We want a pocket camera drone for travellers and first-time pilots: a foldable quadcopter that films ahead and straight down, hovers on the spot by itself, and notices walls in front, behind, left and right before it reaches them. Plan on 100,000 a year. It should sell for about $40, which leaves roughly $14 for parts and assembly, so be hard on anything that costs money without helping the flying.

Folded, it has to fit 160 × 100 × 60 mm. Things that pull off by hand can be packed beside it, but nobody should need a tool to fold it, and the arms must not fold themselves up in flight. Keep it under 130 g with its battery. I want 7 minutes of hovering per charge, on a 3.7 V supply with about 17 W of draw. People will carry a spare battery, so it must swap by hand in a few seconds, and it should charge from any USB supply in under 4 hours.

It's for indoors and for dry, calm days outside, so no waterproofing. Beginners will drift into walls all the time. When that happens, something other than a spinning blade should touch first.

**Design reasoning**

**Lift on 17 watts**

The flight time sets the battery. Seven minutes at 17 W is about 2 Wh, or 540 mAh at 3.7 V. A 650 mAh pouch cell covers that with some 17% left unused, and measures 25 × 40 × 8 mm.

The rotors come next. At the 130 g limit the craft weighs 1.28 N. Four 118 mm rotors sweep 0.0437 m², so the ideal hover power is 1.28^1.5 / √(2 × 1.2 × 0.0437) = 4.5 W. Rotors of half that diameter, small enough to sit straight on a motor shaft, need twice as much, about 9 W. If a quarter of the battery's power reaches the air, that means some 36 W. So I take the large rotors and gear them.

Brushless motors would be more efficient, but they need four speed controllers, and $14 does not allow that. I choose 7 × 16 mm coreless brushed motors, each switched by one MOSFET. A motor gives 0.6 mN·m rated and 0.9 peak. Through 9 and 48 teeth (5.33 to 1) at 90% efficiency, the rotor gets 2.9 and 4.3 mN·m. I estimate that hover needs 2.3 to 2.6, still to be tested. Direct drive would fall far short.

**Folding into 60 mm**

Each arm is 98 mm long from knuckle to tip. Two laid end to end along one flank need 197 mm, and I have 160. So the arms fold past each other on two levels, the front pair 26.8 mm above the rear pair. A rear rotor's screw heads stand 20.2 mm above its arm's datum, which leaves 6.6 mm to the level of the front arms' undersides.

That stacking decides how the motor lies. Upright, the motor and its shaft are 19.6 mm high. With walls and the rotor above, one level becomes 28 mm, and two take 56 of the 60 before any clearance. I lay the motor along the arm and turn the drive with a crown gear. Pod and foot are then under 16 mm deep.

The front and rear pivots mirror each other, so one hand of arm serves rear left and front right, and the other hand the remaining corners. Two arm moulds do the work of four.

Each arm turns on a 5 mm post, half on the shell below and half on the shell above, joined by one screw. A nitrile ring squeezed 20% grips the post with about 27 mN·m, six times the rotor's peak reaction torque. At each end position a spring finger of the frame also drops behind a bump on the arm's lid. I estimate that finger and ring together hold 0.9 to 1.3 N at the rotor. The motor leads run inside the arm and leave through a 166° opening in the knuckle, enough for the 118° fold.

Thrust hardly loads the arm. About 0.5 N at 66 mm gives 33 N·mm in the thin root, a 10.5 × 6.7 mm box with 0.9 mm walls once the lid is on: roughly 0.6 MPa, against some 40 for ABS. Knocks matter more.

**Keeping a small gear in mesh**

The module is only 0.3, so shaft position matters. The 1.5 mm steel shaft runs in two flanged bronze bushes, one in the arm and one in its lid. A spigot on the lid enters the pod with 0.02 mm of play to line them up. The gear's hub limits end float to 0.2 mm. The pinion is PA6 and the crown gear acetal, both moulded and pressed on.

The hub is driven by a flat on the shaft. A keyhole in the hub's cap slides under the shaft's head and two screws keep it there, so thrust cannot pull the rotor off. The blades are PP and swing freely on the hub, which lets them give way when they hit something and lie along the arm for packing.

**Walls: sensing them and touching them**

Four complete distance sensors would be simple but costly. Instead four infrared LEDs fire in turn, and a single receiver looks up into a clear conical prism that turns level echoes down onto it. The firing order tells the direction. The LEDs sit at 61.5 mm, above the front rotors' 52.4. This turret reaches 69 mm, too high for the pocket, so it unplugs.

For contact, a full hoop round each rotor would be wider than the packed craft. I use PP loops, 70 mm wide, that push onto the arm ends and pull off by hand. The width is for walls ahead and behind. The arms point more sideways than forward or back, so a loop only 20 mm wide would guard the sides but leave the blade tips 17 mm in front of it at nose and tail. Each loop is symmetrical, so one mould serves all four corners. They do not cover everything, as the check shows.

**Hull, camera and battery**

The hull is three ABS mouldings: belly, frame and canopy. The frame carries the flight board and all four arms bear on it. At 100,000 a year injection moulding is the obvious process for the plastic parts. It asks for even walls of about 0.9 to 1.2 mm and around 0.6° of draft. Clear parts are PC. The boards are FR-4, and the shaft is stainless steel.

The camera pod tilts 90° by hand, held by rubber rings. A servo would add cost and mass for something the user can set before take-off. A second camera looks down for position hold.

The battery is a welded box that slides in from the tail and latches onto the belly. Its charger, protection and USB socket are inside, so a spare can charge while the craft flies. At 250 mA a charge takes 2.6 hours plus the taper.

**Putting it together**

The arms are finished first, with the hub pushed on while the shaft's lower end can still rest on an anvil. The flight board goes on the frame, then the rear arms, the belly, the front arms and the light bar. Every lead is connected before the canopy closes. Removing the canopy takes four screws. The battery, video, turret and camera leads have slack for assembly or movement.

**Check against the brief**

- Folded size: met, about 140 × 90 × 54 mm, with blades swung back and turret and loops off. No tools needed.
- Mass under 130 g: met on paper. My budget is 103 g; the whole craft as drawn comes to about 118 g, only 9% under the limit. To be weighed.
- Seven minutes, 3.7 V, 17 W: to be tested. Motors at an estimated 1.0 A each take 14.8 W, and video, lamps and electronics about 1.4 W. If only a quarter of the motors' power reaches the air, they need 15.4 W to hover 118 g, and the craft 16.8 W in all. That leaves almost nothing of the 17 W, so if the draw proves higher, the mass must come down toward my budget.
- USB charge under 4 hours: about 3 hours estimated, to be tested. The 250 mA is half of what an ordinary USB 2.0 port supplies.
- Battery swap by hand: one thumb latch and no tools; the force and the time are to be tested.
- Arms stay open in flight: 27 mN·m from the ring against the rotor's 4.3 is ample on paper while the rubber is new; what remains with age is to be tested. A wall met ahead or behind is harder on them: it pushes the loop toward folding, 103 mm to the side of the pivot. Finger and ring hold 0.9 to 1.3 N at 76 mm, or 68 to 98 N·mm, so 0.7 to 1.0 N on one loop can start its arm folding, and about 6° of that uses up the loop's lead over the blade tips. Two arms absorb at most some 20 mJ on the way, which is 118 g at 0.6 m/s. For faster drifts the detent fingers must hold harder or the loops reach further ahead. Which bumps the arms withstand is to be tested too.
- Filming ahead and straight down: met, 0 to 90°.
- Hovering on the spot and noticing walls on four sides: to be tested.
- Something other than a blade touches first: met on paper for flat walls. Ahead and behind, the blade tips reach 75.2 + 59 = 134.2 mm from the craft's middle and the loops about 138.6, so the loops lead by about 4 mm. Sideways they lead by about 16 mm. A post can still pass beside a loop, and a knock can bend a loop back past the tips; then only the swinging blades soften the hit. How far a knock bends the loops has to be worked out, and how hard a one they can take is to be tested.
- Dry, calm use: nothing is sealed, which the brief allows; flying outdoors is to be tested.
- Volume: the processes suit 100,000 a year, and two hands of arm save moulds. The output isn't shown: cavities, cycle times and assembly time are still to be worked out.
- Cost: not costed, so the $14 is open until parts and assembly are priced. Brushed motors, hand tilt and the single receiver serve it. The 61 screws work against it.

Other weak spots stay open. An arm forced against its rear stop should yield at about 17 N at the rotor; if the knock loads, once calculated, exceed that, the stop needs thicker walls. Gear contact ratio may fall to about 1.0 at the loose end of the tolerances, which leaves no overlap between teeth: motor seat and bushes need closer tolerances. The centre of mass lies some 4 mm ahead of the rotors' centre, so the front motors work some 5% harder, at up to 2.7 of the rated 2.9 mN·m at the rotor. If they run hot, weight must move aft.

design.py (build123d, millimetres) builds the pieces and their assembly, and ends with product, the parts list, where each made piece names the folder of its shop programs. Its other words: bodies: what moves as one, the first standing still; joins: how the copies of a body hold; joints: a tree, each at 0 in the pose drawn; after: joints that move first; holds_by: the pair that keeps a setting, or hand, or load; stops: copies that meet at the end of a range; couples: gears, screws, belts and cables; followers: pushed along until they touch; cables: drawn only; order: each copy with the way it comes from, and how far; show: about six seconds of the product at work; comes_out: pulls right out; limbs: a latch, tab or flap that bends as part of its piece; yearly: how many are made in a year; spec: the ratings, loads, sizes and flows of such a product; drives: what moves each axis; balances: it walks, flies, swims or balances. Part 1 of 3:

FILE: design.py
"""Folding camera quadcopter. The nose points to -y; +x is the craft's left."""
import functools
import math

from build123d import *


# ---------------------------------------------------------------- mouldings and screws
WALL, FLOOR, STOUT = 0.9, 0.9, 1.2  # shells; floors; what is knocked or gripped
DRAFT = math.tan(math.radians(0.6))
SCREW_D, PILOT_D, CLEAR_D, HEAD_BORE_D = 1.4, 1.1, 1.6, 3.0  # thread-forming screw 1.4, which locks itself in the plastic
BOSS_D, HEAD_BOSS_D, SEAT = 3.1, 4.8, 1.0  # SEAT: plastic under a screw's head
PILOT_DEPTH = 3.6

# ---------------------------------------------------------------- axes
PIVOT_X, PIVOT_Y = 23.3, 33.0
SWEEP, FOLD = 30.5, 118.0  # open arm from the x axis; travel until the pod lies beside the hull
REACH, OFFSET = 75.5, 4.5  # pivot to rotor, along and across the arm
REAR_Z, FRONT_Z = 5.4, 32.2  # undersides of the arms
ROTOR_ANGLE = 83.5  # hub to arm
TILT_Y, TILT_Z, TILT = -66.5, 13.0, 90.0

# ---------------------------------------------------------------- arm: origin under the rotor axis, x outward
ARM_HALF, ARM_SEAM, ARM_TOP = 5.25, 9.6, 10.5
ROOT_Z, POD_Z, POD_STEP = 3.8, 1.25, -8.0  # undersides of root and pod; where the pod's begins
RAMP_X, RAMP_SKEW = (-54.5, -48.0), -0.7
KNUCKLE, KNUCKLE_R = (-REACH, -OFFSET), 6.3
ARM_CREASE = -20.0  # where the flanks begin to flare toward the pod
ARM_FLANK = [(ARM_CREASE, ARM_HALF, 0), (-13.2, 5.65, 3), (-4.5, 9.8, 9), (6, 9.8, 9)]
ARM_PLAN = [(-REACH - 0.5, ARM_HALF, 1), (-REACH - KNUCKLE_R, -1, KNUCKLE_R), (-REACH - KNUCKLE_R, -OFFSET - KNUCKLE_R, KNUCKLE_R),
            (-71.5, -OFFSET - KNUCKLE_R, KNUCKLE_R), (-66, -ARM_HALF, 2), *[(x, -y, r) for x, y, r in ARM_FLANK], (13, 0, 5), *ARM_FLANK[::-1]]
LEAD_WINDOW = [KNUCKLE, (-REACH - 9, 1), (-REACH - 9, -OFFSET - 9), (-REACH + 9, -OFFSET - 9)]  # 166 degrees, for a fold of 118
ROOT_SCREW, MID_SCREW, SIDE_SCREWS, EAR_SCREW = (-62.8, 0), (-33.5, 0), [(-11.2, -6.1), (-11.2, 6.1)], (13.8, 0)
LID_SEAT_Z, SIDE_SEAT_Z, SIDE_BOSS_D = 5.0, 1.2, 3.4
LID_SCREWS = {ROOT_SCREW: LID_SEAT_Z, MID_SCREW: 2.6, **dict.fromkeys(SIDE_SCREWS, SIDE_SEAT_Z), EAR_SCREW: LID_SEAT_Z}  # place: height of the seat
LID_LIPS, LIP_H, LIP_PLAY = [(-8.6, -5.6), (7.2, 14)], 1.2, 0.02  # spans of the spigot that lines up the two bushes
EAR_PLAN = [(10.3, -3, 0), (16.5, -3, 1), (16.5, 3, 1), (10.3, 3, 0), (11.5, 0, 0)]
FOOT_SCREWS = [(-3.5, -5.3), (-3.5, 5.3), (8.8, 0)]
ARM_VENTS, ARM_VENT = [(x, y) for x in (-22.2, -15.1) for y in (-2, 2)], (4.4, 1.5)
LID_VENTS = [(x, y) for x in (-28.3, -22.2) for y in (-2, 2)]  # the downwash enters here and leaves by the arm's vents
DOME_R, DOME_TOP_R, DOME_Z = 9.2, 8.0, 13.3  # over the gear
POST_D, POST_PLAY, POST_SPLIT, SLOT_PLAY, THRUST_PLAY = 5.0, 0.25, 7.2, 0.2, 0.06  # pivot post
PIVOT_RING, RING_SEAT_D, RING_SEAT_H, TUBE_D = (5, 1), 6.6, 1.4, 8.45  # friction ring 5 x 1, squeezed 20%: 27 mN m
POST_SPIGOT, POST_SPIGOT_PLAY = (3.0, 0.6), 0.1  # each lower post enters its upper post
DETENT_ANGLE, DETENT_R, DETENT_W, DETENT_T = 15.0, 6.65, (1.8, 5.5), {1: 1.5, -1: 1.9}  # spring finger: width at tip and root; rear and front thickness
DETENT_GUSSETS = (-1.6, 1.6)
BUMP_ANGLE, BUMP_RAMPS, BUMP_LIFT, BUMP_Z = 14.7, (45.0, 40.0), 0.8, ARM_SEAM - 1  # a bump holds each end position; its flanks are too flat to lock on the dry finger

# ---------------------------------------------------------------- rotor drive
MOTOR_D, MOTOR_L, MOTOR_SHAFT_D, MOTOR_SHAFT_L = 7.0, 16.0, 1.0, 3.6  # coreless motor 0716
MOTOR_X, MOTOR_Z, SADDLES = -8.9, 5.0, (-18.65, -11.9)
MOTOR_PAD = (5.0, 5.0, 1.6)  # foam, squeezed 31%: it keeps the can from turning
MODULE, PINION_TEETH, CROWN_TEETH, SHIFT, PRESSURE = 0.3, 9, 48, 0.2, math.radians(20)
END_FLOAT, BACKLASH = 0.2, 0.06  # the rotor stands in the middle of its float; the backlash is what is left when it rests on the lower bush
PINION_TIP_R, PINION_ROOT_R, PINION_W, PINION_X = 1.7, 1.02, 2.6, -8.4
CROWN_TIPS, CROWN_ROOT, CROWN_WEB = {7.05: 1.17, 7.75: 1.18}, 1.9, 0.9  # radius: tip; tips and root from the motor's axis
CROWN_HUB_D, CROWN_R = 3.4, 7.85
SHAFT_D, SHAFT_PLAY, SHAFT_Z = 1.5, 0.04, (1.8, 19.9)
SHAFT_FLAT, SHAFT_NECK_D = 0.5, 0.9  # a flat, so far from the axis, drives the hub; the hub's cap locks into the neck
GEAR_SEAT_D, KNURL = 1.55, (5.2, 9.0)
GEAR_PRESS, BUSH_PRESS = 0.05, 0.04  # as much as nylon, acetal and ABS bear; the gear traps the bushes' flanges
BUSH_D, BUSH_L, BUSH_FLANGE = 3.0, 2.5, (4.0, 0.5)  # flanged bush 1.5 x 3 x 2.5
BUSH_Z, BUSH_BOSS_D = (4.4, 9.6), 4.8  # thrust faces
CROWN_HUB_Z = (BUSH_Z[0] + END_FLOAT / 2, BUSH_Z[1] - END_FLOAT / 2)

# ---------------------------------------------------------------- rotor
HUB_Z, HUB_PLATE_Z, HUB_GAP, HUB_W, HUB_BOSS_D, HUB_CAP_T = 13.7, (15.1, 16.1), 1.85, 6.6, 4.2, 1.1
HUB_CAP_Z, HUB_PLAY, KEYHOLE = HUB_PLATE_Z[1] + HUB_GAP, 0.02, (1.7, 1.6)  # the keyhole's eye and its offset
HINGE_R, HINGE_D, HINGE_PLAY, BLADE_SWING = 6.0, 3.1, 0.25, 115.0
BLADE_Z, EYE_R, EYE_H = HUB_PLATE_Z[1] + HUB_GAP / 2, 3.2, 1.7  # 0.15 of play: a resting blade's tip droops 1.3 and clears the hood
BLADE_NOSE, BLADE_TAIL, BLADE_CAMBER = (0.28, 0.34), 0.3, 0.035  # round nose: length and half height, by the thickness; trailing edge
AEROFOIL = [(0.12, 0.9), (0.32, 1), (0.62, 1), (0.86, 0.82), (1, 0)]  # share of the chord, share of the thickness above the trailing edge's
BLADE_ROWS = [  # from the hinge; leading edge, trailing edge, pitch, thickness
    (3.4, 3.0, 3.0, 0, 1.5), (6, 3.3, 3.4, 6, 1.4), (9, 4.6, 5.6, 13, 1.15), (12.5, 5.7, 7.2, 17, 1.0), (17, 5.6, 7.0, 17, 0.92), (23, 5.2, 6.4, 16, 0.88),
    (30, 4.8, 5.7, 15, 0.85), (37, 4.3, 4.9, 14, 0.82), (44, 3.9, 4.1, 13, 0.8), (49, 3.5, 3.5, 12, 0.8), (53.2, 3.25, 3.05, 11.5, 0.8)]
BLADE_L, BLADE_TIP_R = 53.0, 2.6

# ---------------------------------------------------------------- foot, leg and guard, in the arm's coordinates
FOOT_PLAN = [(POD_STEP + 0.1, 7.4, 1), (-3.5, 8.7, 5), (4.5, 8.7, 9), (13.4, 0, 4)]
FOOT_Z, FOOT_RIB = -1.4, (-2.4, 3.4)  # x and half length of the rib between the foot's screws
GROOVE_Z, GUIDE_PLAY = -0.4, 0.05
GUIDE_HALF, GUIDE_X = HEAD_BOSS_D / 2 + 0.05, (6.35, 11.2)  # the land between the guard's two tines
FLANK_Y, FLANK_X, TINE_END = (6.6, 7.8), (-5.1, 2.7), -0.9  # the walls beside the tines, which guide them over 10.6
HOOK_ROOT, HOOK_END, HOOK_T = FLANK_X[1] + 0.2, -7.0, 1.6  # the guard's snap fingers
HOOK_BARB, HOOK_BACK, HOOK_BEND = 0.5, 58.0, 3.8  # 1.9 N on each barb; the guard pulls off at about 10 N
LEG_ROWS = [(FOOT_Z, 3.2, 7.6, 12.2), (-3.2, 3.3, 6.3, 10.2), (-6, 3.3, 5.6, 9.4), (-FRONT_Z + 0.6, 3.1, 2.8, 6.4), (-FRONT_Z, 3.1, 2.0, 5.6)]  # z, x, thick, wide
LEG_WALL = 1.0
RAIL, RAIL_EDGE = 2.3, 0.8
RAIL_ROOT, RAIL_KNEE, RAIL_RISE, RAIL_BEND_R = (-2.5, 11.5), (54.5, 34.0), 55.0, 20.0
RAIL_FLARE, RAIL_FLARE_R = (14.0, 10.7), 15.0  # from here the loop widens, to lead the blade tips ahead and behind too
RAIL_TOP, RAIL_CORNER = 19.4, 3.0

# ---------------------------------------------------------------- hull
KEEL_Z, KEEL_FLOOR, PAN_Z, BELLY_SEAM = 3.0, 1.0, 5.0, REAR_Z + ROOT_Z - SLOT_PLAY
WAIST_Z, DECK_Z, DECK_T, CANOPY_SEAM = 22.9, 27.0, 0.9, FRONT_Z + ROOT_Z - SLOT_PLAY
SLOT_H = ARM_TOP - ROOT_Z + 2 * SLOT_PLAY
HULL_HALF, TAIL_HALF, TAIL_Y, SHOULDER_Y = 19.5, 18.7, 54.5, -17.0
HULL_PLAN = [(HULL_HALF, -22, 0), (HULL_HALF, 45, 20), (TAIL_HALF, TAIL_Y, 2.2)]
HULL_DRAFT = 0.015
BAR_Z, BAR_TOP, BAR_END_Y = 33.0, 43.6, -61.0
WING_PLAN = [(14, -70.5), (22.4, -63.3), (29.2, BAR_END_Y), (32.5, -40), (32, -27), (22.5, SHOULDER_Y)]
NOSE_ROWS = [  # z, half outline from the nose to the shoulder's end
    (BELLY_SEAM, [(14, -51), (17.5, -50), (19.35, -48), (19.35, -40), (19.36, -27), (19.35, SHOULDER_Y - 0.4)]),
    (21.0, [(14, -56), (17.7, -54.5), (19.6, -51.5), (19.7, -40), (19.71, -27), (19.6, SHOULDER_Y - 0.22)]),
    (DECK_Z + 0.4, [(14, -62.5), (18.8, -59.5), (20.4, -55), (20.7, -40), (20.7, -27), (20.2, SHOULDER_Y - 0.125)]),
    (28.7, [(14, -64.3), (19.7, -60.5), (22.3, -56), (22.8, -40), (22.7, -27), (21.2, SHOULDER_Y - 0.105)]),
    (BAR_Z - 0.2, [(x - 0.05, y - 0.045 * (y == SHOULDER_Y)) for x, y in WING_PLAN]),
    (CANOPY_SEAM, WING_PLAN)]
LUG_PLAN = [(18.8, 16.2, 0), (31.2, 22.2, 1.5), (32.5, 36.2, 2), (24.2, 47.0, 1), (18.8, 44.2, 0)]
LUG_ROOM = [(16, 16.35, 0), (30.1, 23.15, 0.5), (31.35, 35.8, 1), (24.5, 44.7, 0.3), (16, 39.6, 0)]
LUG_Z, LUG_TOP, LUG_FLOOR = 6.5, 23.5, 1.0
BELLY_ROWS = [  # z, front, half width of keel, of pan, of tail; where the pan begins
    (PAN_Z, -49.6, 15.8, 18.3, 18.1, -2.5), (6.8, -50.2, 16.4, 18.9, 18.3, -4.3), (8.2, -50.9, 19.1, 19.25, 18.45, -6.2), (BELLY_SEAM, -51, 19.2, 19.29, 18.49, -6.3)]
KEEL_ROWS = [(KEEL_Z, -49.2, 14.6, -5.2), (3.7, -49.4, 15.4, -3.6), (PAN_Z, -49.6, 15.8, -1.5)]  # z, front, half width, rear
RECESS_HALF, RECESS_Y, LEAD_NOTCH_Z = 12.4, -48.0, 12.0
CHEEK_R, CHEEK_X, CHEEK_T, CHEEK_NECK_T = 9.0, 15.4, 2.2, 3.1
FIN_X, FIN_T, FIN_ROOT, FIN_SOLE = 19.1, 1.8, (22.5, 41.5), (27.5, 39.0)
SIDE_VENTS, SIDE_VENT = [(x, -38.6 + 7.67 * k) for x in (-11.5, 11.5) for k in range(4)], (5.2, 1.3)
GRILLE_SLOT, FRONT_PITCH, FRONT_GRILLE_Y, FLOW_Y, FLOW_LENS_D = 1.3, 2.65, (-42.0, -6.5), -31.0, 6.4
REAR_PITCH, PANEL_DEPTH = 2.4, 0.6
PANEL_PLAN = [(13.2, 7), (13.2, 37), (10, 40.6), (4.4, 40.6), (4.4, 26.2)]
PANEL_Y, PANEL_EYE = 4.4, (0, 23.2)
MID_BELLY_SCREW, MID_SEAT_Z = (0, 1.2), 7.7
LATCH_NOTCH = [(5.6, 46.1, 3.5), (9.6, TAIL_Y + 0.5, 0)]
EAR_SCREWS = [(-7.8, -51.2), (7.8, -51.2)]  # belly to frame
CANOPY_SCREWS = [(-12, 45), (12, 45)]
REAR_WIRE_HOLE = (16.4, 22.5)
DECK_WINDOWS = [(5.2, -54.5, -40), (16.5, -46.5, -35), (14.3, -38, -26.6), (11.3, -33, -15), (16.8, -20.5, -10.3), (11.3, -5, 33), (16.8, 0, 15), (14.3, 26.5, 38),
                (16.8, 35, 42.4), (9.4, 36, 51.5), (16, 47.6, 51.7)]  # half width, from, to
FLANK_ROOM_Y, FLANK_ROOM_Z = (-49.0, -38.2), 15.0
TONGUE_H, SEAM_PLAY = 1.7, 0.05  # ribs that stand across each seam and back the next shell's wall
BELLY_TONGUES, CANOPY_TONGUES, TAIL_TONGUES = (-43, -29, -15, -1, 13), (-12, 4, 17.5, 41), (-6, 6)

# ---------------------------------------------------------------- canopy
BACK_PLAN = [(8, -73, 5), (16, -56, 25), (HULL_HALF - 0.19, -24, 40), (HULL_HALF - 0.19, 45, 20), (TAIL_HALF - 0.19, TAIL_Y - 0.19, 2)]
BACK_ROWS = [(-75, 46, 43), (-53, 51, 46.5), (-31, 53, 48.8), (-9, 53.3, 49), (13, 53, 48.2), (35, 51, 45.8), (57, 44.5, 39.2)]  # y, crown, height at x = 20
HOOD_PLAN = [(14, -76.5, 6), (22.5, -74, 4), (27, -68, 6), *[(x, y, r) for (x, y), r in zip(WING_PLAN[2:], (0, 6, 2, 0))]]
HOOD_ROWS = [(-79, 45.6, 44.4), (-58, 48.4, 44.6), (-37, 49.8, 45.3), (-15, 49.5, 45.4)]  # y, crown, height at x = 34
TURRET_Y, TURRET_Z, SPIGOT_D, SPIGOT_H, WELL_D, COLLAR_H, NECK_D = -24.0, 54.0, 13.0, 5.2, 13.15, 2.4, 16.0
CLIP_W, CLIP_Z, CLIP_BARB, CLIP_END, CLIP_BEND = 4.0, 47.4, 0.3, 45.9, 3.0  # the turret's two snap fingers; their 45 degree backs let go at about 10 N
HEAD_SOCKET, HEAD_SOCKET_Z, HEAD_PITCH, TURRET_KEY_W = (3.0, 6.2, 4.4), CLIP_Z + WALL, 1.27, 1.0  # 2 x 4 socket of 1.27 pitch, which the turret plugs into
BUTTON_Y, BUTTON_D, BUTTON_STOP_Z, BUTTON_PLAY, BUTTON_TRAVEL = 12.0, 7.0, 50.6, 0.5, 0.25
CANOPY_VENTS, CANOPY_VENT = [(5.2 * (k - (count - 1) / 2), y) for y, count in ((-45, 5), (-4, 6), (29, 6)) for k in range(count)], (22, 3.4)
HOOD_VENTS, HOOD_VENT_L = [(side * x, -54) for side in (-1, 1) for x in (20, 25.2)], 13.0

# ---------------------------------------------------------------- light bar
BAR_ROWS = [  # y, half width, bottom, top, radius of the lower edges
    (-80.2, 13.5, 36.6, 42.7, 2.6), (-79.4, 17.5, 35.6, 43.1, 3.0), (-77.3, 23.3, 34.4, 43.35, 3.4), (-74.5, 25.7, 33.6, 43.45, 3.6), (-70, 27.3, 33.1, 43.5, 3.6),
    (BAR_END_Y - 0.1, 29.3, BAR_Z, BAR_TOP, 1.5)]
BEZEL_X, BEZEL, BEZEL_RISE, LAMP_LENS_R, BAR_CREASE_X = 20.2, (5.9, 3.1), 0.5, 4.4, 15.5  # an oval round each lamp's lens; a crease under each
BAR_NOTCHES = [(14, -69.6), (22, -62.6), (23, -60)], [(14, -72.5), (24, -66), (25, -60)]  # where frame and canopy overlap it
BAR_WALL, BAR_TABS, BAR_TAB_Y = 1.03, (-7, 7), -66.5
LAMP_X, LAMP_Z, LAMP_BOARD_Y, LAMP_SCREW_X = 19.5, 38.9, -67.0, 12.0
LAMP_BOARD = (45.0, 6.4)

# ---------------------------------------------------------------- camera pod: origin on the tilt axis
POD_HALF, POD_HEIGHT, POD_FRONT, POD_BACK, POD_EDGE = 11.9, 17.6, -10.2, 10.5, 2.4
POD_SEAM, POD_RECESS, POD_WALL, POD_CHIN = -3.4, 0.3, 1.05, (0, 0.15, 0.6, 1.2)  # the chin curves up into the face
POD_FLOOR = POD_FRONT + POD_RECESS + POD_WALL
LENS_X, LENS_Z, LENS_D = -5.5, -0.6, 5.6
CAMERA_SIZE = 7.5  # camera module
POD_SCREWS, POD_BOSS_Y = [(3.5, 4.2), (3.5, -4.2)], 4.0  # x, z; where the bosses meet
JOURNAL_D, STEM_D, STEM_X, STEM_BARB, KEY_W, KEY_R = 5.2, 4.4, 9.4, 0.35, 1.2, 3.7
CAP_X, CAP_STEPS = 15.6, [(7.3, 17.4), (5.3, 19.0)]
TILT_RING, TILT_GAP = (9, 1), 0.75  # friction ring and the room it has; the cheeks spring with it

PACK_HALF, PACK_Y, PACK_Z, PACK_SEAM = 14.0, (-5.0, 54.3), (13.4, 23.92), 23.0
PACK_WALL, PACK_FLOOR = 1.0, 0.95
WELD_RIDGE = (0.5, 0.3)  # base and height of the lid's energy director
CELL, CELL_Y, CELL_Z = (25.0, 40.0, 8.0), 13.2, PACK_Z[0] + PACK_FLOOR
DIVIDER_Y, END_FOAM, TOP_FOAM = 11.4, (22.0, 2.5, 6.0), (18.0, 30.0, 1.0)  # a wall parts cell and board; the pads are squeezed 28 and 35%
LATCH_Y, LATCH_Z, LATCH_T, LATCH_HALVES, LATCH_LIFT = 29.5, 7.9, 1.8, (8.0, 6.8, 3.8), 5.8  # half widths of the latch's root wall, and of its tongue at both ends
HOOK_Y, HOOK_H, PAD_Y, PAD_Z, PAD_LIP_Z = 44.6, 1.3, (46.3, 54.2), 5.6, 10.2  # the pad's ribs lie 0.2 inside the belly; it frees the hook at 4 N
PACK_BOARD, PACK_BOARD_Y, PACK_BOARD_Z, PACK_SCREWS = (25.2, 14.0), 3.2, 19.0, [(-10.2, 7.5), (10.2, 7.5)]
SOCKET_X, SOCKET, USB_X = -6.0, (6.4, 5.5, 3.0), 5.5  # BT2.0 power pair; micro-USB B
PLUG_NECK, PLUG_PITCH = (4.6, 1.25), 3.0
CELL_PADS, CELL_PAD_Y = (-2.4, 2.4), 8.1
BAY_PLAY, BAY_RAIL_X, BAY_RAILS, BAY_GUIDES = 0.2, 12.4, [(-1.2, 3.3), (22, 26.5), (49.6, 53.6)], (-5.2, 15.2, 42.8)
BULKHEAD_Y, BULKHEAD_T, BULKHEAD_Z, GUSSETS = PACK_Y[0] - 0.1, 1.15, 18.6, (-10.8, 0, 10.8)  # it carries the plug and stops the battery

# ---------------------------------------------------------------- boards
BOARD_T = 0.8
FLIGHT_BOARD, FLIGHT_Y, FLIGHT_Z = (33.0, 48.0), -3.0, 31.0
FLIGHT_SCREWS, FLIGHT_RESTS = [(-13.7, -24.2), (13.7, 18.2)], [(13.7, -24.2), (-13.7, 18.2)]
BARO_AT = (-6.6, 3.0)
MOTOR_SOCKETS, BATTERY_PADS, ANTENNA_PAD = (13.0, 13.6), (-5.3, -9.2), (8.2, 17.0)  # from the flight board's middle
BATTERY_PITCH, LAMP_PITCH, LED_PITCH = 4.8, 3.6, 2.54  # solder holes for the leads
THERMISTOR_PADS = [(-11.2, 2.8 - k * LAMP_PITCH) for k in (0, 1)]  # on the battery board, for the leads of the cell's thermistor
LAMP_SOCKET, VIDEO_SOCKET, TURRET_SOCKET = (1.8, -20.4), (8.4, -20.4), (3.6, -14.2)  # JST SH, pin 1 toward +x
LAMP_PINS, VIDEO_PINS = {"LAMP_RETURN": "black", "VBAT": "red"}, {"VIDEO": "red", "GND": "black", "COMMAND": "yellow"}  # net: core, from pin 1 on
TURRET_PINS = {"SENSORS": "red", "GND": "black", "ECHO": "yellow", **{f"FIRE{k}": "grey" for k in range(1, 5)}}
HEAD_WAYS = {"SENSORS": (0.5, 0.5), "GND": (-0.5, 0.5), "ECHO": (0.5, -0.5), "FIRE1": (0.5, -1.5), "FIRE2": (0.5, 1.5), "FIRE3": (-0.5, 1.5), "FIRE4": (-0.5, -1.5)}  # in pitches from the turret's axis
WIFI_BOARD, WIFI_Y, WIFI_Z, WIFI_SCREWS = (22.0, 30.0), -31.0, 8.6, [(-9.1, -44.2), (9.1, -17.8)]
HEAD_R, HEAD_Z, TURRET_TOP, NOZZLE_D, NOZZLE_R = 12.5, 61.5, 66.0, 5.0, 15.0
TURRET_BOARD, TURRET_BOARD_Z, TURRET_SCREWS, EMITTER_R = 18.6, HEAD_Z - 0.25 - BOARD_T, [(-6.2, -6.2), (6.2, 6.2)], 9.6
RECEIVER_AT, BAFFLE_R, GASKET_T, GASKET_GAP = (0, -1.0), 4.45, 1.0, 0.7  # the receiver's lens lies on the axis, inside a light-tight wall
PRISM_D, PRISM_H, PRISM_SEAT_D = 6.0, 3.0, 4.6  # its cone turns level echoes from all round down onto the receiver


# ================================================================ sketch and feature helpers
def both(half):
    """A half outline (x > 0, front to rear) and its mirror image."""
    return [*half, *[(-c[0], *c[1:]) for c in reversed(half)]]


def across(half):
    """A half outline (y > 0, root to tip) and its mirror image."""
    return [*half, *[(c[0], -c[1], *c[2:]) for c in reversed(half) if c[1]]]


def sided(corners, side):
    return [(side * c[0], *c[1:]) for c in corners]


def box_plan(x0, x1, y0, y1, r=0.0):
    return [(x0, y0, r), (x1, y0, r), (x1, y1, r), (x0, y1, r)]


def outline(corners, z=0.0, grow=0.0, plane=Plane.XY):
    """A sketch through corners (x, y, radius) at height z over the plane, offset outward by grow."""
    if sum(a[0] * b[1] - b[0] * a[1] for a, b in zip(corners, corners[1:] + corners[:1])) < 0:
        corners = corners[::-1]
    points, runs = [Vector(c[0], c[1], z) for c in corners], []
    for k, p in enumerate(points):
        a, b = (p - points[k - 1]).normalized(), (points[(k + 1) % len(points)] - p).normalized()
        turn = math.atan2(a.cross(b).Z, a.dot(b))
        p = p + Vector(a.Y + b.Y, -a.X - b.X) * (grow / (1 + a.dot(b)))
        r = corners[k][2] if len(corners[k]) > 2 else 0
        r = r and max(r + (grow if turn > 0 else -grow), 0.2)
        t = r * math.tan(abs(turn) / 2)
        runs.append([p - a * t, p + (b - a).normalized() * (r / math.cos(turn / 2) - r), p + b * t] if r else [p])
    edges = []
    for run, following in zip(runs, runs[1:] + runs[:1]):
        if len(run) == 3:
            edges.append(Edge.make_three_point_arc(*run))
        edges.append(Edge.make_line(run[-1], following[0]))
    return plane * Face(Wire(edges))


def drafted(corners, z0, z1, grow=0.0, mode=Mode.ADD, plane=Plane.XY, slope=DRAFT):
    """An extrusion that has its size at z0 and narrows by the draft toward z1."""
    return loft([outline(corners, z0, grow, plane), outline(corners, z1, grow - slope * abs(z1 - z0), plane)], ruled=True, mode=mode)


def straight(corners, z0, z1, grow=0.0, mode=Mode.ADD, plane=Plane.XY):
    return extrude(outline(corners, z0, grow, plane), z1 - z0, dir=plane.z_dir, mode=mode)


def round_post(places, d, z0, z1, mode=Mode.ADD, plane=Plane.XY, slope=DRAFT):
    """Bosses or holes of diameter d at z0, narrowing by the draft toward z1."""
    radii = (d / 2, d / 2 - slope * abs(z1 - z0))[::1 if z1 > z0 else -1]
    with Locations(*[plane.location * Pos(x, y, (z0 + z1) / 2) for x, y in places]):
        Cone(*radii, abs(z1 - z0), mode=mode) if slope else Cylinder(d / 2, abs(z1 - z0), mode=mode)


def bore(places, d, z0, z1, plane=Plane.XY):
    round_post(places, d, z0, z1, Mode.SUBTRACT, plane, 0)


def pilots(places, mouth, end, plane=Plane.XY):
    """Drafted holes for the screws to form their threads in."""
    round_post(places, PILOT_D + DRAFT * abs(end - mouth), mouth, end, Mode.SUBTRACT, plane)


def lead_in(places, d, z, way, plane=Plane.XY, size=0.3):
    """A chamfer at the mouth z of a bore that runs on along way."""
    round_post(places, d + 2 * size + 0.2, z - 0.1 * way, z + (size + 0.05) * way, Mode.SUBTRACT, plane, 1)


def head_holes(places, mouth, seat, plane=Plane.XY):
    """Counterbores from mouth to seat, and the screws' clearance holes beyond."""
    way = 1 if seat > mouth else -1
    round_post(places, HEAD_BORE_D + 2 * DRAFT * abs(seat - mouth), mouth, seat, Mode.SUBTRACT, plane)
    bore(places, CLEAR_D, seat - 0.1 * way, seat + (SEAT + 0.3) * way, plane)


def slots(places, length, width, z0, z1, angle=0.0):
    with BuildSketch(Plane.XY.offset(z0), mode=Mode.PRIVATE) as openings:
        with Locations(*places):
            RectangleRounded(length, width, width * 0.4, rotation=angle)
    extrude(openings.sketch, z1 - z0, mode=Mode.SUBTRACT)


def turned(profile, mode=Mode.ADD, at=(0, 0)):
    """A profile (radius, z) revolved about a vertical axis."""
    return revolve(outline([(at[0] + c[0], *c[1:]) for c in profile], -at[1], plane=Plane.XZ), Axis((*at, 0), (0, 0, 1)), mode=mode)


def tapered(levels, mode=Mode.ADD):
    """A rib through levels (z, x0, x1, y0, y1)."""
    return loft([outline(box_plan(*plan), z) for z, *plan in levels], ruled=True, mode=mode)


ALONG_Y = Plane.XZ  # x, z; its heights run toward -y
ALONG_X = Plane.YZ  # y, z; its heights run toward +x


# ================================================================ arms
def arm_skin(inset=0.0, top=ARM_SEAM):
    """The arm below its lid: the outside, or with an inset the room in it."""
    with BuildPart() as skin:
        plan = [(x - 0.3 * inset * (k in (3, 4)), y, r) for k, (x, y, r) in enumerate(ARM_PLAN)]  # the knuckle's flank is thicker
        drafted(plan, top, inset, DRAFT * (top - ARM_SEAM) - inset)
        ramp = [(-110, -1), (RAMP_X[1] + 0.3 * inset + 1.71 * (1 + inset), -1), (RAMP_X[0] + 0.3 * inset, ROOT_Z + inset), (-110, ROOT_Z + inset)]
        extrude(outline(ramp, plane=ALONG_Y), 20, dir=Vector(RAMP_SKEW, 1, 0).normalized(), both=True, mode=Mode.SUBTRACT)
        straight(box_plan(POD_STEP - inset, 20, -15, 15), -1, POD_Z + inset, mode=Mode.SUBTRACT)
    return skin.part


def saddle(x, z0, z1, half):
    """A rib across the arm that holds the motor's can."""
    with BuildPart() as rib:
        drafted(box_plan(x - 0.65, x + 0.65, -half, half), z0, z1)
        bore([(0, MOTOR_Z)], MOTOR_D - 0.04, x - 1, x + 1, ALONG_X)
    return rib.part


def bump(fold):
    """The detent's bump that lies beside the frame's finger when the arm is folded so far; its steeper flank faces the finger."""
    crest, way = 0.3, -1 if fold else 1
    centre, base, angle = Vector(DETENT_R + BUMP_LIFT - crest, 0), KNUCKLE_R - 0.4, 180 - DETENT_ANGLE + fold + way * BUMP_ANGLE
    (hold, back), turn = [math.radians(ramp) for ramp in BUMP_RAMPS], math.radians(sum(BUMP_RAMPS) / 2)
    apex = centre + Vector(crest / math.cos(turn), 0).rotate(Axis.Z, way * (BUMP_RAMPS[1] - BUMP_RAMPS[0]) / 2)
    corners = [(base, apex.Y - way * (apex.X - base) / math.tan(hold), 0), (apex.X, apex.Y, crest), (base, apex.Y + way * (apex.X - base) / math.tan(back), 0), (base - 1, 0, 0)]
    return [(*tuple(Vector(KNUCKLE) + Vector(u, v).rotate(Axis.Z, angle))[:2], r) for u, v, r in corners]


@functools.cache
def make_arm_a():
    boss_top = LID_SEAT_Z + SEAT
    with BuildPart() as arm:
        add(arm_skin())
        add(arm_skin(WALL, ARM_SEAM + 1), mode=Mode.SUBTRACT)
        # the knuckle's open back lets the leads out at every angle
        drafted(LEAD_WINDOW, ARM_SEAM + 1, ROOT_Z + WALL, mode=Mode.SUBTRACT)
        round_post([KNUCKLE], TUBE_D, ROOT_Z + 0.4, ARM_SEAM)
        bore([KNUCKLE], POST_D + POST_PLAY, 0, ARM_TOP)
        lead_in([KNUCKLE], POST_D + POST_PLAY, ROOT_Z, 1)
        bore([KNUCKLE], RING_SEAT_D, ARM_SEAM - RING_SEAT_H, ARM_TOP)
        # bosses and ear for the lid's screws
        round_post([ROOT_SCREW], HEAD_BOSS_D, ROOT_Z + 0.4, boss_top)
        round_post([MID_SCREW], HEAD_BOSS_D + 0.1, 0.4, LID_SCREWS[MID_SCREW] + SEAT)
        round_post(SIDE_SCREWS, SIDE_BOSS_D, SIDE_SEAT_Z, SIDE_SEAT_Z + SEAT, slope=0)
        with BuildPart():  # inside the arm they roof the scallops for the heads
            round_post(SIDE_SCREWS, HEAD_BOSS_D + 0.1, 0.4, SIDE_SEAT_Z + SEAT)
            add(arm_skin(WALL / 2), mode=Mode.INTERSECT)
        round_post(SIDE_SCREWS, SIDE_BOSS_D + 0.4, ARM_TOP, SIDE_SEAT_Z + SEAT, Mode.SUBTRACT)
        straight(EAR_PLAN, LID_SEAT_Z, boss_top)
        for at in (ROOT_SCREW, MID_SCREW, *SIDE_SCREWS):
            head_holes([at], -0.1, LID_SCREWS[at])
        bore([EAR_SCREW], CLEAR_D, LID_SEAT_Z - 1, boss_top + 1)
        # motor seat
        add([saddle(x, 0.5, MOTOR_Z - 1, 3.7 if x > -14 else 4.6) for x in SADDLES])
        drafted(box_plan(MOTOR_X + 0.05, MOTOR_X + 0.95, -2.6, 2.6), POD_Z + 0.4, 2.9)
        drafted(box_plan(MOTOR_X - MOTOR_L - 1.15, MOTOR_X - MOTOR_L - 0.2, -2.2, 2.2), 0.5, 3.2)
        # lower bush seat and the foot's bosses
        round_post([(0, 0)], BUSH_BOSS_D, POD_Z + 0.4, BUSH_Z[0] - BUSH_FLANGE[1])
        bore([(0, 0)], BUSH_D - BUSH_PRESS, 0, ARM_SEAM)
        lead_in([(0, 0)], BUSH_D - BUSH_PRESS, BUSH_Z[0] - BUSH_FLANGE[1], -1, size=0.15)
        round_post(FOOT_SCREWS, BOSS_D + 0.3, POD_Z + 0.4, 4.8)
        bore(FOOT_SCREWS, PILOT_D, 0, 5)
        slots(ARM_VENTS, *ARM_VENT, -1, WALL + 0.3)
    return arm.part


def make_arm_b():
    with BuildPart() as arm:
        mirror(make_arm_a(), Plane.XZ)
    return arm.part


@functools.cache
def make_arm_lid_a():
    with BuildPart() as lid:
        loft([outline(ARM_PLAN, ARM_SEAM), outline(ARM_PLAN, ARM_TOP - 0.4), outline(ARM_PLAN, ARM_TOP, -0.4)], ruled=True)
        straight(EAR_PLAN, ARM_SEAM, ARM_TOP)
        round_post(SIDE_SCREWS, SIDE_BOSS_D + 0.1, ARM_SEAM, ARM_TOP, slope=0)
        turned([(0, ARM_TOP - 0.2), (DOME_R, ARM_TOP - 0.2), (DOME_TOP_R, DOME_Z, 1), (0, DOME_Z)])
        turned([(BUSH_BOSS_D / 2, ARM_SEAM - 1), (DOME_R - 0.3, ARM_SEAM - 1), (DOME_TOP_R - 0.6, DOME_Z - WALL), (BUSH_BOSS_D / 2 + 0.05, DOME_Z - WALL)], Mode.SUBTRACT)
        bore([(0, 0)], BUSH_BOSS_D + 1, ARM_SEAM - 1, BUSH_Z[1] + BUSH_FLANGE[1])
        bore([(0, 0)], BUSH_D - BUSH_PRESS, ARM_SEAM, DOME_Z + 1)
        lead_in([(0, 0)], BUSH_D - BUSH_PRESS, BUSH_Z[1] + BUSH_FLANGE[1], 1, size=0.15)
        for at, seat in LID_SCREWS.items():
            round_post([at], SIDE_BOSS_D if at in SIDE_SCREWS else BOSS_D, ARM_SEAM + 0.1, seat + SEAT)
            pilots([at], seat + SEAT - 0.1, ARM_SEAM)
        bore([KNUCKLE], POST_D + POST_PLAY, ARM_SEAM - 1, ARM_TOP + 1)
        lead_in([KNUCKLE], POST_D + POST_PLAY, ARM_TOP, -1)
        straight(bump(0), BUMP_Z, ARM_TOP)
        straight(bump(FOLD), BUMP_Z, ARM_TOP)
        slots(LID_VENTS, *ARM_VENT, ARM_SEAM - 1, ARM_TOP + 1)
        # the spigot in the pod, with its lead-in
        for x0, x1 in LID_LIPS:
            with BuildPart():
                loft([outline(ARM_PLAN, ARM_SEAM + z, -WALL - LIP_PLAY - ease) for z, ease in ((0.1, 0), (0.4 - LIP_H, 0.01), (-LIP_H, 0.25))], ruled=True)
                straight(box_plan(x0, x1, -15, 15), ARM_SEAM - 2, ARM_TOP, mode=Mode.INTERSECT)
                straight(ARM_PLAN[5:], ARM_SEAM - 2, ARM_TOP, -2 * WALL - 0.1, Mode.SUBTRACT)
        # the motor's saddles, and keys and tongues that make lid and arm bend as one
        add([saddle(x, ARM_SEAM + 0.1, MOTOR_Z + 2.4, 3.9) for x in SADDLES])
        for x0, x1, way in ((-46, -42, -1), (-46, -42, 1), (-69, -65, 1)):  # the last backs the flank at the open stop
            straight(box_plan(x0, x1, way * (ARM_HALF - WALL - 0.1), way * (ARM_HALF - WALL - STOUT - 0.1)), ARM_SEAM - 1, ARM_SEAM + 0.1)
        for way in (-1, 1):  # these leave the spigot to place the lid lengthwise
            straight(box_plan(way * (TUBE_D / 2 + 0.15) - REACH, way * (TUBE_D / 2 + STOUT) - REACH, -OFFSET - 2, -OFFSET + 2), ARM_SEAM - 1, ARM_SEAM + 0.1)
    return lid.part


def make_arm_lid_b():
    with BuildPart() as lid:
        mirror(make_arm_lid_a(), Plane.XZ)
    return lid.part


def pod_cover():
    """The plate under the pod. The guard's tines slide in between the two, along the nose's land and inside the flanks."""
    plan, (inner, outer), (rear, front), catch = across(FOOT_PLAN), FLANK_Y, FLANK_X, 0.8 * math.tan(math.radians(HOOK_BACK))
    loft([outline(plan, FOOT_Z, -0.4), outline(plan, FOOT_Z + 0.4), outline(plan, GROOVE_Z)], ruled=True)
    flank = [(rear - 0.8, inner - 1.3, 0), (rear - 0.8, outer - catch, 0), (rear, outer, 0), (front, outer, 0.6), (front, inner, 0.4), (rear + 2, inner, 0)]
    for side in (-1, 1):
        straight([(x, side * y, r) for x, y, r in flank], GROOVE_Z - 0.1, POD_Z)
    straight(across([(GUIDE_X[0], GUIDE_HALF, 0), (GUIDE_X[1], GUIDE_HALF, 1.5)]), GROOVE_Z - 0.1, POD_Z)
    round_post(FOOT_SCREWS[:2], 2 * GUIDE_HALF, GROOVE_Z - 0.1, POD_Z, slope=0)
    head_holes(FOOT_SCREWS, FOOT_Z - 0.1, POD_Z - SEAT)


def make_foot():
    with BuildPart() as foot:
        pod_cover()
        turned([(0, FOOT_Z + 0.1), (0, FOOT_Z - 0.9), (1.4, FOOT_Z - 0.9, 1), (2.6, FOOT_Z + 0.1)])
        x, half = FOOT_RIB
        drafted(box_plan(x - 0.6, x + 0.6, -half, half, 0.5), FOOT_Z + 0.1, FOOT_Z - 0.4, slope=0.3)
    return foot.part


def leg_section(z, x, thick, wide, inset=0.0):
    return outline(box_plan(x - thick / 2, x + thick / 2, -wide / 2, wide / 2, 0.4 * thick), z, -inset)


def make_leg():
    with BuildPart() as leg:
        pod_cover()
        loft([leg_section(*row) for row in LEG_ROWS], ruled=True)
        loft([leg_section(GROOVE_Z + 0.1, 3.2, 6.8, 11, LEG_WALL), leg_section(*LEG_ROWS[2], LEG_WALL), leg_section(-27.5, 3.15, 3.25, 6.9, LEG_WALL)], ruled=True, mode=Mode.SUBTRACT)
    return leg.part


def rail_path():
    """Corners of the guard's centre line, one side, with their bend radii."""
    run = RAIL_TOP / math.tan(math.radians(RAIL_RISE))
    tip, near = RAIL_KNEE[0] + run, 1 - RAIL_CORNER / RAIL_TOP
    return [((*RAIL_ROOT, 0), 0), ((*RAIL_FLARE, 0), RAIL_FLARE_R), ((*RAIL_KNEE, 0), RAIL_BEND_R), ((RAIL_KNEE[0] + run * near, RAIL_KNEE[1] - 0.55, RAIL_TOP * near), 2),
            ((tip, RAIL_KNEE[1] - 0.55 - RAIL_CORNER, RAIL_TOP), 2)]


def make_guard():
    path, top, under = rail_path(), POD_Z - GUIDE_PLAY, GROOVE_Z + GUIDE_PLAY
    path += [((x, -y, z), r) for (x, y, z), r in reversed(path)]
    inner, catch = FLANK_Y[1] + GUIDE_PLAY, FLANK_X[0] - 0.03
    crest = catch - (HOOK_BARB + GUIDE_PLAY) / math.tan(math.radians(HOOK_BACK))
    finger = [(HOOK_ROOT + 0.5, inner), (catch, inner), (crest, FLANK_Y[1] - HOOK_BARB), (crest - 0.3, FLANK_Y[1] - HOOK_BARB), (HOOK_END, inner + 0.15),
              (HOOK_END, inner + HOOK_T - 0.5), (catch, inner + HOOK_T), (HOOK_ROOT + 0.5, inner + HOOK_T)]
    with BuildPart() as guard:
        with BuildLine() as centre:
            FilletPolyline([p for p, _ in path], radius=[r for _, r in path[1:-1]])
        with BuildSketch(Plane(path[0][0], z_dir=Vector(path[1][0]) - Vector(path[0][0]), x_dir=(0, 0, 1))):
            RectangleRounded(RAIL, RAIL, RAIL_EDGE)
        sweep(path=centre.wire())
        fillet(guard.edges().filter_by_position(Axis.X, RAIL_ROOT[0] - 0.2, RAIL_ROOT[0] + 0.2), RAIL_EDGE - 0.1)
        # the collar round the foot, and its two tines
        straight(across([(HOOK_ROOT, RAIL_ROOT[1] - 0.2, 0), (6, RAIL_ROOT[1] - 0.3, 0), (15.4, 0, 5)]), 0.15 - RAIL / 2, top)
        straight(across(FOOT_PLAN), -2, under, 0.1, Mode.SUBTRACT)
        straight(box_plan(-9, HOOK_ROOT, -inner - HOOK_T - 1, inner + HOOK_T + 1), -2, 2, mode=Mode.SUBTRACT)
        half = FLANK_Y[0] - GUIDE_PLAY
        straight(across([(TINE_END, half - 0.3, 0), (TINE_END + 0.6, half, 0), (HOOK_ROOT + 0.5, half, 0)]), under, top)
        straight(across([(TINE_END - 0.1, GUIDE_HALF + 0.6, 0), (TINE_END + 1, GUIDE_HALF, 0), (GUIDE_X[1], GUIDE_HALF, 1.5)]), -2, 2, GUIDE_PLAY, Mode.SUBTRACT)
        for side in (-1, 1):
            straight([(x, side * y) for x, y in finger], under, top)
    return guard.part


# ================================================================ rotor drive
def involute(angle):
    return math.tan(angle) - angle


def pinion_half_angle(r):
    """Half the angle that a pinion tooth takes up at radius r."""
    base = MODULE * PINION_TEETH / 2 * math.cos(PRESSURE)
    return (math.pi / 2 + 2 * SHIFT * math.tan(PRESSURE)) / PINION_TEETH + involute(PRESSURE) - involute(math.acos(min(base / r, 1)))


def make_pinion():
    base = MODULE * PINION_TEETH / 2 * math.cos(PRESSURE)
    flank = [Vector(r, 0).rotate(Axis.Z, math.degrees(pinion_half_angle(r))) for r in (PINION_ROOT_R - 0.05, base, (base + PINION_TIP_R) / 2, PINION_TIP_R)]
    other = [Vector(p.X, -p.Y) for p in flank]
    with BuildPart() as pinion:
        with BuildSketch(mode=Mode.PRIVATE) as tooth:
            with BuildLine():
                Polyline(flank[1], flank[0], other[0], other[1])
                ThreePointArc(other[1:])
                Line(other[-1], flank[-1])
                ThreePointArc(flank[1:])
            make_face()
        with BuildSketch():
            Circle(PINION_ROOT_R)
            with PolarLocations(0, PINION_TEETH):
                add(tooth.sketch)
            Circle((MOTOR_SHAFT_D - GEAR_PRESS) / 2, mode=Mode.SUBTRACT)
        extrude(amount=PINION_W)
    return pinion.part


def crown_tooth(r, height):
    """At each radius a crown tooth is the rack that rolls on the pinion there, thinned so that it stays free on the lower bush."""
    rolling = r * PINION_TEETH / CROWN_TEETH
    slope = math.tan(math.acos(MODULE * PINION_TEETH / 2 * math.cos(PRESSURE) / rolling))
    half = rolling * (math.pi / PINION_TEETH - pinion_half_angle(rolling)) - BACKLASH / 2 - slope * END_FLOAT / 2
    tip, root = (half + (h - rolling) * slope for h in (height, PINION_TIP_R))
    return outline(both([(tip, MOTOR_Z + height), (root, MOTOR_Z + PINION_TIP_R), (root + 0.02, MOTOR_Z + CROWN_ROOT + 0.05)]), r, plane=ALONG_X)


def make_crown_gear():
    web = MOTOR_Z + CROWN_ROOT
    with BuildPart() as gear:
        round_post([(0, 0)], 2 * CROWN_R, web, web + CROWN_WEB)
        round_post([(0, 0)], CROWN_HUB_D, web + 0.1, CROWN_HUB_Z[0])
        round_post([(0, 0)], CROWN_HUB_D, web + 0.1, CROWN_HUB_Z[1])
        tooth = loft([crown_tooth(*end) for end in CROWN_TIPS.items()], ruled=True, mode=Mode.PRIVATE)
        with PolarLocations(0, CROWN_TEETH, start_angle=180 / CROWN_TEETH):
            add(tooth)
        bore([(0, 0)], GEAR_SEAT_D - GEAR_PRESS, 0, ARM_TOP)
        lead_in([(0, 0)], GEAR_SEAT_D - GEAR_PRESS, CROWN_HUB_Z[0], 1, size=0.15)
        bore([(4.4 * math.cos(k * math.pi / 3), 4.4 * math.sin(k * math.pi / 3)) for k in range(6)], 3.2, 0, ARM_TOP)
    return gear.part


SHAFT_NECK, FLAT_Z = (HUB_CAP_Z - 0.05, HUB_CAP_Z + HUB_CAP_T + 0.05), HUB_Z + 0.3


def shaft_profile(journal_d):
    """Two journals with the gear's knurled seat between them."""
    (low, high), r, seat, edge = SHAFT_Z, journal_d / 2, GEAR_SEAT_D / 2, 0.15
    return [(0, low), (r - edge, low), (r, low + edge), (r, KNURL[0]), (seat, KNURL[0]), (seat, KNURL[1]), (r, KNURL[1] + edge), (r, high - edge), (r - edge, high), (0, high)]


def make_rotor_shaft():
    with BuildPart() as shaft:
        turned(shaft_profile(SHAFT_D - SHAFT_PLAY))
        turned(box_plan(SHAFT_NECK_D / 2, SHAFT_D, *SHAFT_NECK), Mode.SUBTRACT)
        straight(box_plan(SHAFT_FLAT, SHAFT_D, -SHAFT_D, SHAFT_D), FLAT_Z, SHAFT_Z[1] + 1, mode=Mode.SUBTRACT)
    return shaft.part


# ================================================================ rotor
HINGES = [(-HINGE_R, 0), (HINGE_R, 0)]


def make_hub():
    with BuildPart() as hub:
        with BuildSketch(Plane.XY.offset(HUB_PLATE_Z[0])):
            SlotCenterToCenter(2 * HINGE_R, HUB_W)
        extrude(amount=HUB_PLATE_Z[1] - HUB_PLATE_Z[0])
        round_post([(0, 0)], HUB_BOSS_D, HUB_Z, HUB_CAP_Z, slope=0)
        round_post(HINGES, HINGE_D, HUB_PLATE_Z[0], HUB_CAP_Z, slope=0)
        bore(HINGES, PILOT_D, HUB_Z, HUB_CAP_Z + 1)
        with BuildPart(mode=Mode.SUBTRACT):  # a push fit on the shaft and its flat
            round_post([(0, 0)], SHAFT_D - SHAFT_PLAY + HUB_PLAY, HUB_Z - 1, HUB_CAP_Z + 1, slope=0)
            straight(box_plan(SHAFT_FLAT + HUB_PLAY / 2, SHAFT_D, -SHAFT_D, SHAFT_D), HUB_Z - 2, HUB_CAP_Z + 2, mode=Mode.SUBTRACT)
        lead_in([(0, 0)], SHAFT_D - SHAFT_PLAY + HUB_PLAY, HUB_Z, 1)
    return hub.part


def make_hub_cap():
    with BuildPart() as cap:
        with BuildSketch(Plane.XY.offset(HUB_CAP_Z)):
            SlotCenterToCenter(2 * HINGE_R, HUB_W)
        extrude(amount=HUB_CAP_T)
        chamfer(cap.edges().group_by(Axis.Z)[-1], 0.2)
        bore(HINGES, CLEAR_D, HUB_CAP_Z - 1, HUB_CAP_Z + 2)
        with BuildSketch(Plane.XY.offset(HUB_CAP_Z)):  # the keyhole passes the shaft's head and slides under it; the screws keep it there
            SlotCenterPoint((KEYHOLE[1] / 2, 0), (0, 0), SHAFT_NECK_D + 0.1)
            with Locations((KEYHOLE[1], 0)):
                Circle(KEYHOLE[0] / 2)
        extrude(amount=HUB_CAP_T, mode=Mode.SUBTRACT)
    return cap.part


def blade_line(x, lead, trail, pitch, thick):
    """Trailing edge, middle and leading edge of a section's mean line."""
    rise = math.tan(math.radians(pitch))
    middle, camber = (lead - trail) / 2, BLADE_CAMBER * (lead + trail) * min(pitch / 12, 1)
    return Vector(x, -trail, -trail * rise), Vector(x, middle, middle * rise + camber), Vector(x, lead, lead * rise)

def blade_section(row):
    """An aerofoil on that line: a round nose, two curves and a thin trailing edge, which thickens toward the root."""
    (back, middle, front), chord, thick = blade_line(*row), row[1] + row[2], row[4]
    tail, bow = max(BLADE_TAIL, thick - 0.85), middle - (back + front) / 2
    stations = [(BLADE_NOSE[0] * thick / chord, BLADE_NOSE[1] * thick), *[(u, (tail + share * (thick - tail)) / 2) for u, share in AEROFOIL]]
    upper, lower = ([front + (back - front) * u + bow * (4 * u * (1 - u)) + Vector(0, 0, way * half) for u, half in stations] for way in (1, -1))
    spacing = [math.sqrt(u) for u in (0.04, *[u for u, _ in AEROFOIL])]
    return Face(Wire([Edge.make_three_point_arc(lower[0], front, upper[0]), Edge.make_spline(upper, parameters=spacing), Edge.make_line(upper[-1], lower[-1]),
                      Edge.make_spline(lower, parameters=spacing)]))


@functools.cache
def make_blade_a():
    """Turns anticlockwise, seen from above."""
    neck, tip = BLADE_ROWS[0][0] + 0.5, BLADE_ROWS[-1][1] + 0.3
    with BuildPart() as blade:
        loft([blade_section(row) for row in BLADE_ROWS])
        straight([(0, -14), (BLADE_L - 12, -14), (BLADE_L - 6, -tip - 1.5), (BLADE_L, -tip + 0.9, BLADE_TIP_R), (BLADE_L, tip - 0.6, BLADE_TIP_R), (BLADE_L - 6, tip + 1.5),
                  (BLADE_L - 12, 14), (0, 14)], -6, 6, mode=Mode.INTERSECT)
        with BuildSketch(Plane.XY.offset(-EYE_H / 2)):
            Circle(EYE_R)
            Rectangle(neck, 2 * EYE_R, align=(Align.MIN, Align.CENTER))
            Circle((HINGE_D + HINGE_PLAY) / 2, mode=Mode.SUBTRACT)
        extrude(amount=EYE_H)
    return blade.part


def make_blade_b():
    with BuildPart() as blade:
        mirror(make_blade_a(), Plane.XZ)
    return blade.part


# ================================================================ hull
def pivot_point(side, end, along, aside, fold=0.0):
    """Where a point of an arm lies: side +1 is left, end +1 is rear; along and aside from the pivot."""
    p = Vector(along, aside).rotate(Axis.Z, SWEEP - fold)
    return side * (PIVOT_X + p.X), end * (PIVOT_Y + p.Y)


def pivots(end):
    return [(side * PIVOT_X, end * PIVOT_Y) for side in (-1, 1)]


def pocket_plan(side, end):
    """The room that an arm's root sweeps; its two long walls are the stops."""
    outer, inner = OFFSET + ARM_HALF + 0.02, OFFSET - ARM_HALF - 0.02
    return [pivot_point(side, end, 24, outer), pivot_point(side, end, -3, outer), (side * 15.8, end * 36), (side * 15.8, end * 26),
            pivot_point(side, end, 11, inner, FOLD), pivot_point(side, end, 24, inner, FOLD), (side * 45, end * 20)]


def pivot_ribs(end, z0, z1):
    """Ribs along and across each open arm."""
    z1 += math.copysign(SLOT_PLAY - THRUST_PLAY, z1 - z0)
    for side in (-1, 1):
        for plan in (box_plan(-5.6, 8.9, -0.5, 0.5), box_plan(-0.5, 0.5, -5, 5.4)):
            drafted([pivot_point(side, end, along, aside) for along, aside, _ in plan], z1, z0, slope=-DRAFT)


def post_mouths(end, z):
    """The upper pivot posts' ends: a lead-in for the friction ring, and a socket for the lower post's spigot."""
    for at in pivots(end):
        turned([(POST_D / 2 - 0.35, z - 0.1), (POST_D / 2 + 0.3, z - 0.1), (POST_D / 2 + 0.3, z + 1.3)], Mode.SUBTRACT, at)
    bore(pivots(end), POST_SPIGOT[0] + POST_SPIGOT_PLAY, z - 0.1, z + POST_SPIGOT[1] + 0.1)


def post_spigots(end, z):
    """The spigots on the lower pivot posts, with the screws' clearance holes."""
    r, top = POST_SPIGOT[0] / 2, z + POST_SPIGOT[1]
    for at in pivots(end):
        turned([(0, z - 0.1), (r, z - 0.1), (r, top - 0.2), (r - 0.2, top), (0, top)], at=at)
    bore(pivots(end), CLEAR_D, z - SEAT - 0.1, top + 0.1)


def seam_tongues(places, root, seam):
    """Ribs on a shell's wall that stand over its rim inside the next shell. Each place lies on that shell's inner face, its x axis pointing out."""
    half, top = 0.58, seam + TONGUE_H
    levels = [(root, -SEAM_PLAY), (top - 0.6, -SEAM_PLAY), (top, -0.35)]
    with BuildPart(mode=Mode.PRIVATE) as rib:
        tapered([(z, -1.45 - DRAFT * (top - z), x + DRAFT * (seam - z), -half - DRAFT * (top - z), half + DRAFT * (top - z)) for z, x in levels])
        tapered([(z, -1, 0.4, -half - DRAFT * (top - z), half + DRAFT * (top - z)) for z in (root, seam)])
    add([place * rib.part for place in places])


def on_both_walls(half, places):
    return [Location((side * half, y, 0), (0, 0, 90 - 90 * side)) for side in (-1, 1) for y in places]


def detent_finger(side, end):
    """Sections (plan, z) of a detent's tapered finger, from its root in the deck to its tip beside the arm's lid: down to a rear arm, up to a front arm."""
    root, tip = (DECK_Z, REAR_Z + BUMP_Z) if end > 0 else (DECK_Z + DECK_T, FRONT_Z + ARM_TOP)
    return [([(*pivot_point(side, end, along, aside, DETENT_ANGLE), r) for along, aside, r in
              box_plan(-DETENT_R - DETENT_T[end] - DRAFT * abs(z - tip), -DETENT_R + DRAFT * abs(z - tip), -wide / 2, wide / 2, 0.25)], z)
            for z, wide in ((root + 0.1 * end, DETENT_W[1]), (tip + (ARM_TOP - BUMP_Z) * end, DETENT_W[0] + 0.04), (tip, DETENT_W[0]))]


def belly_skin(inset=0.0, over=0.0):
    """The belly pan: the outside, or with an inset the room in it."""
    def level(z, front, keel, pan, tail, start):
        return both([(keel - 1.8, front), (keel, front + 2.5), (keel, -7.5), (pan, start), (pan, 45), (tail, TAIL_Y - 0.3 - HULL_DRAFT * (BELLY_SEAM - z), 2)])

    lifts = (inset, 0.75 * inset, 0.6 * inset, over)
    with BuildPart() as skin:
        loft([outline(level(*row), row[0] + lift, -inset) for row, lift in zip(BELLY_ROWS, lifts)], ruled=True)
        loft([outline(both([(half - 1.8, front), (half, front + 2.5), (half, rear - 6), (half - 1, rear)]), z + inset * lift, -inset)
              for (z, front, half, rear), lift in zip(KEEL_ROWS, (KEEL_FLOOR / FLOOR, 0.7, 1))], ruled=True)
    return skin.part


def panel_plan():
    return both([(11.6, PANEL_Y), *PANEL_PLAN])


def cheek(side):
    """A round cheek that carries the camera, drafted both ways from its axis."""
    lean, inner = DRAFT * (CHEEK_R + 1), CHEEK_X - CHEEK_NECK_T
    with BuildPart() as plate:
        with BuildSketch(ALONG_X):
            with Locations((TILT_Y, TILT_Z)):
                Circle(CHEEK_R)
            Polygon((TILT_Y, TILT_Z - CHEEK_R), (-58, KEEL_Z), (RECESS_Y + 1, KEEL_Z), (RECESS_Y + 1, BELLY_SEAM - 0.1), (-52, BELLY_SEAM - 0.1),
                    (TILT_Y + CHEEK_R, TILT_Z), align=None)
        extrude(amount=20, both=True)
        straight(sided([(inner, TILT_Z), (inner + lean, KEEL_Z - 0.01), (CHEEK_X - 0.8, KEEL_Z - 0.01), (CHEEK_X - lean, KEEL_Z + 0.8), (CHEEK_X, TILT_Z),
                        (CHEEK_X - lean, TILT_Z + CHEEK_R + 1), (inner + lean, TILT_Z + CHEEK_R + 1)], side), 40, 80, mode=Mode.INTERSECT, plane=ALONG_Y)
        face = CHEEK_X - CHEEK_T  # ahead of its neck it is thinner
        straight(sided([(0, 0), (face + 1.3 * lean, 0), (face, TILT_Z), (face + 1.3 * lean, 2 * TILT_Z), (0, 2 * TILT_Z)], side), -TILT_Y - CHEEK_R + 1.5, 80, mode=Mode.SUBTRACT, plane=ALONG_Y)
    return plate.part


def key_slot():
    """The trunnion's bore and the quarter circle that its key runs in, about the tilt axis."""
    half = KEY_W / 2 + 0.02
    with BuildSketch() as slot:
        Circle(KEY_R + 0.25)
        with Locations((-half, -half)):
            Rectangle(10, 10, align=Align.MIN, mode=Mode.INTERSECT)
        Circle(JOURNAL_D / 2 + 0.15)
    return ALONG_X * Pos(TILT_Y, TILT_Z) * slot.sketch
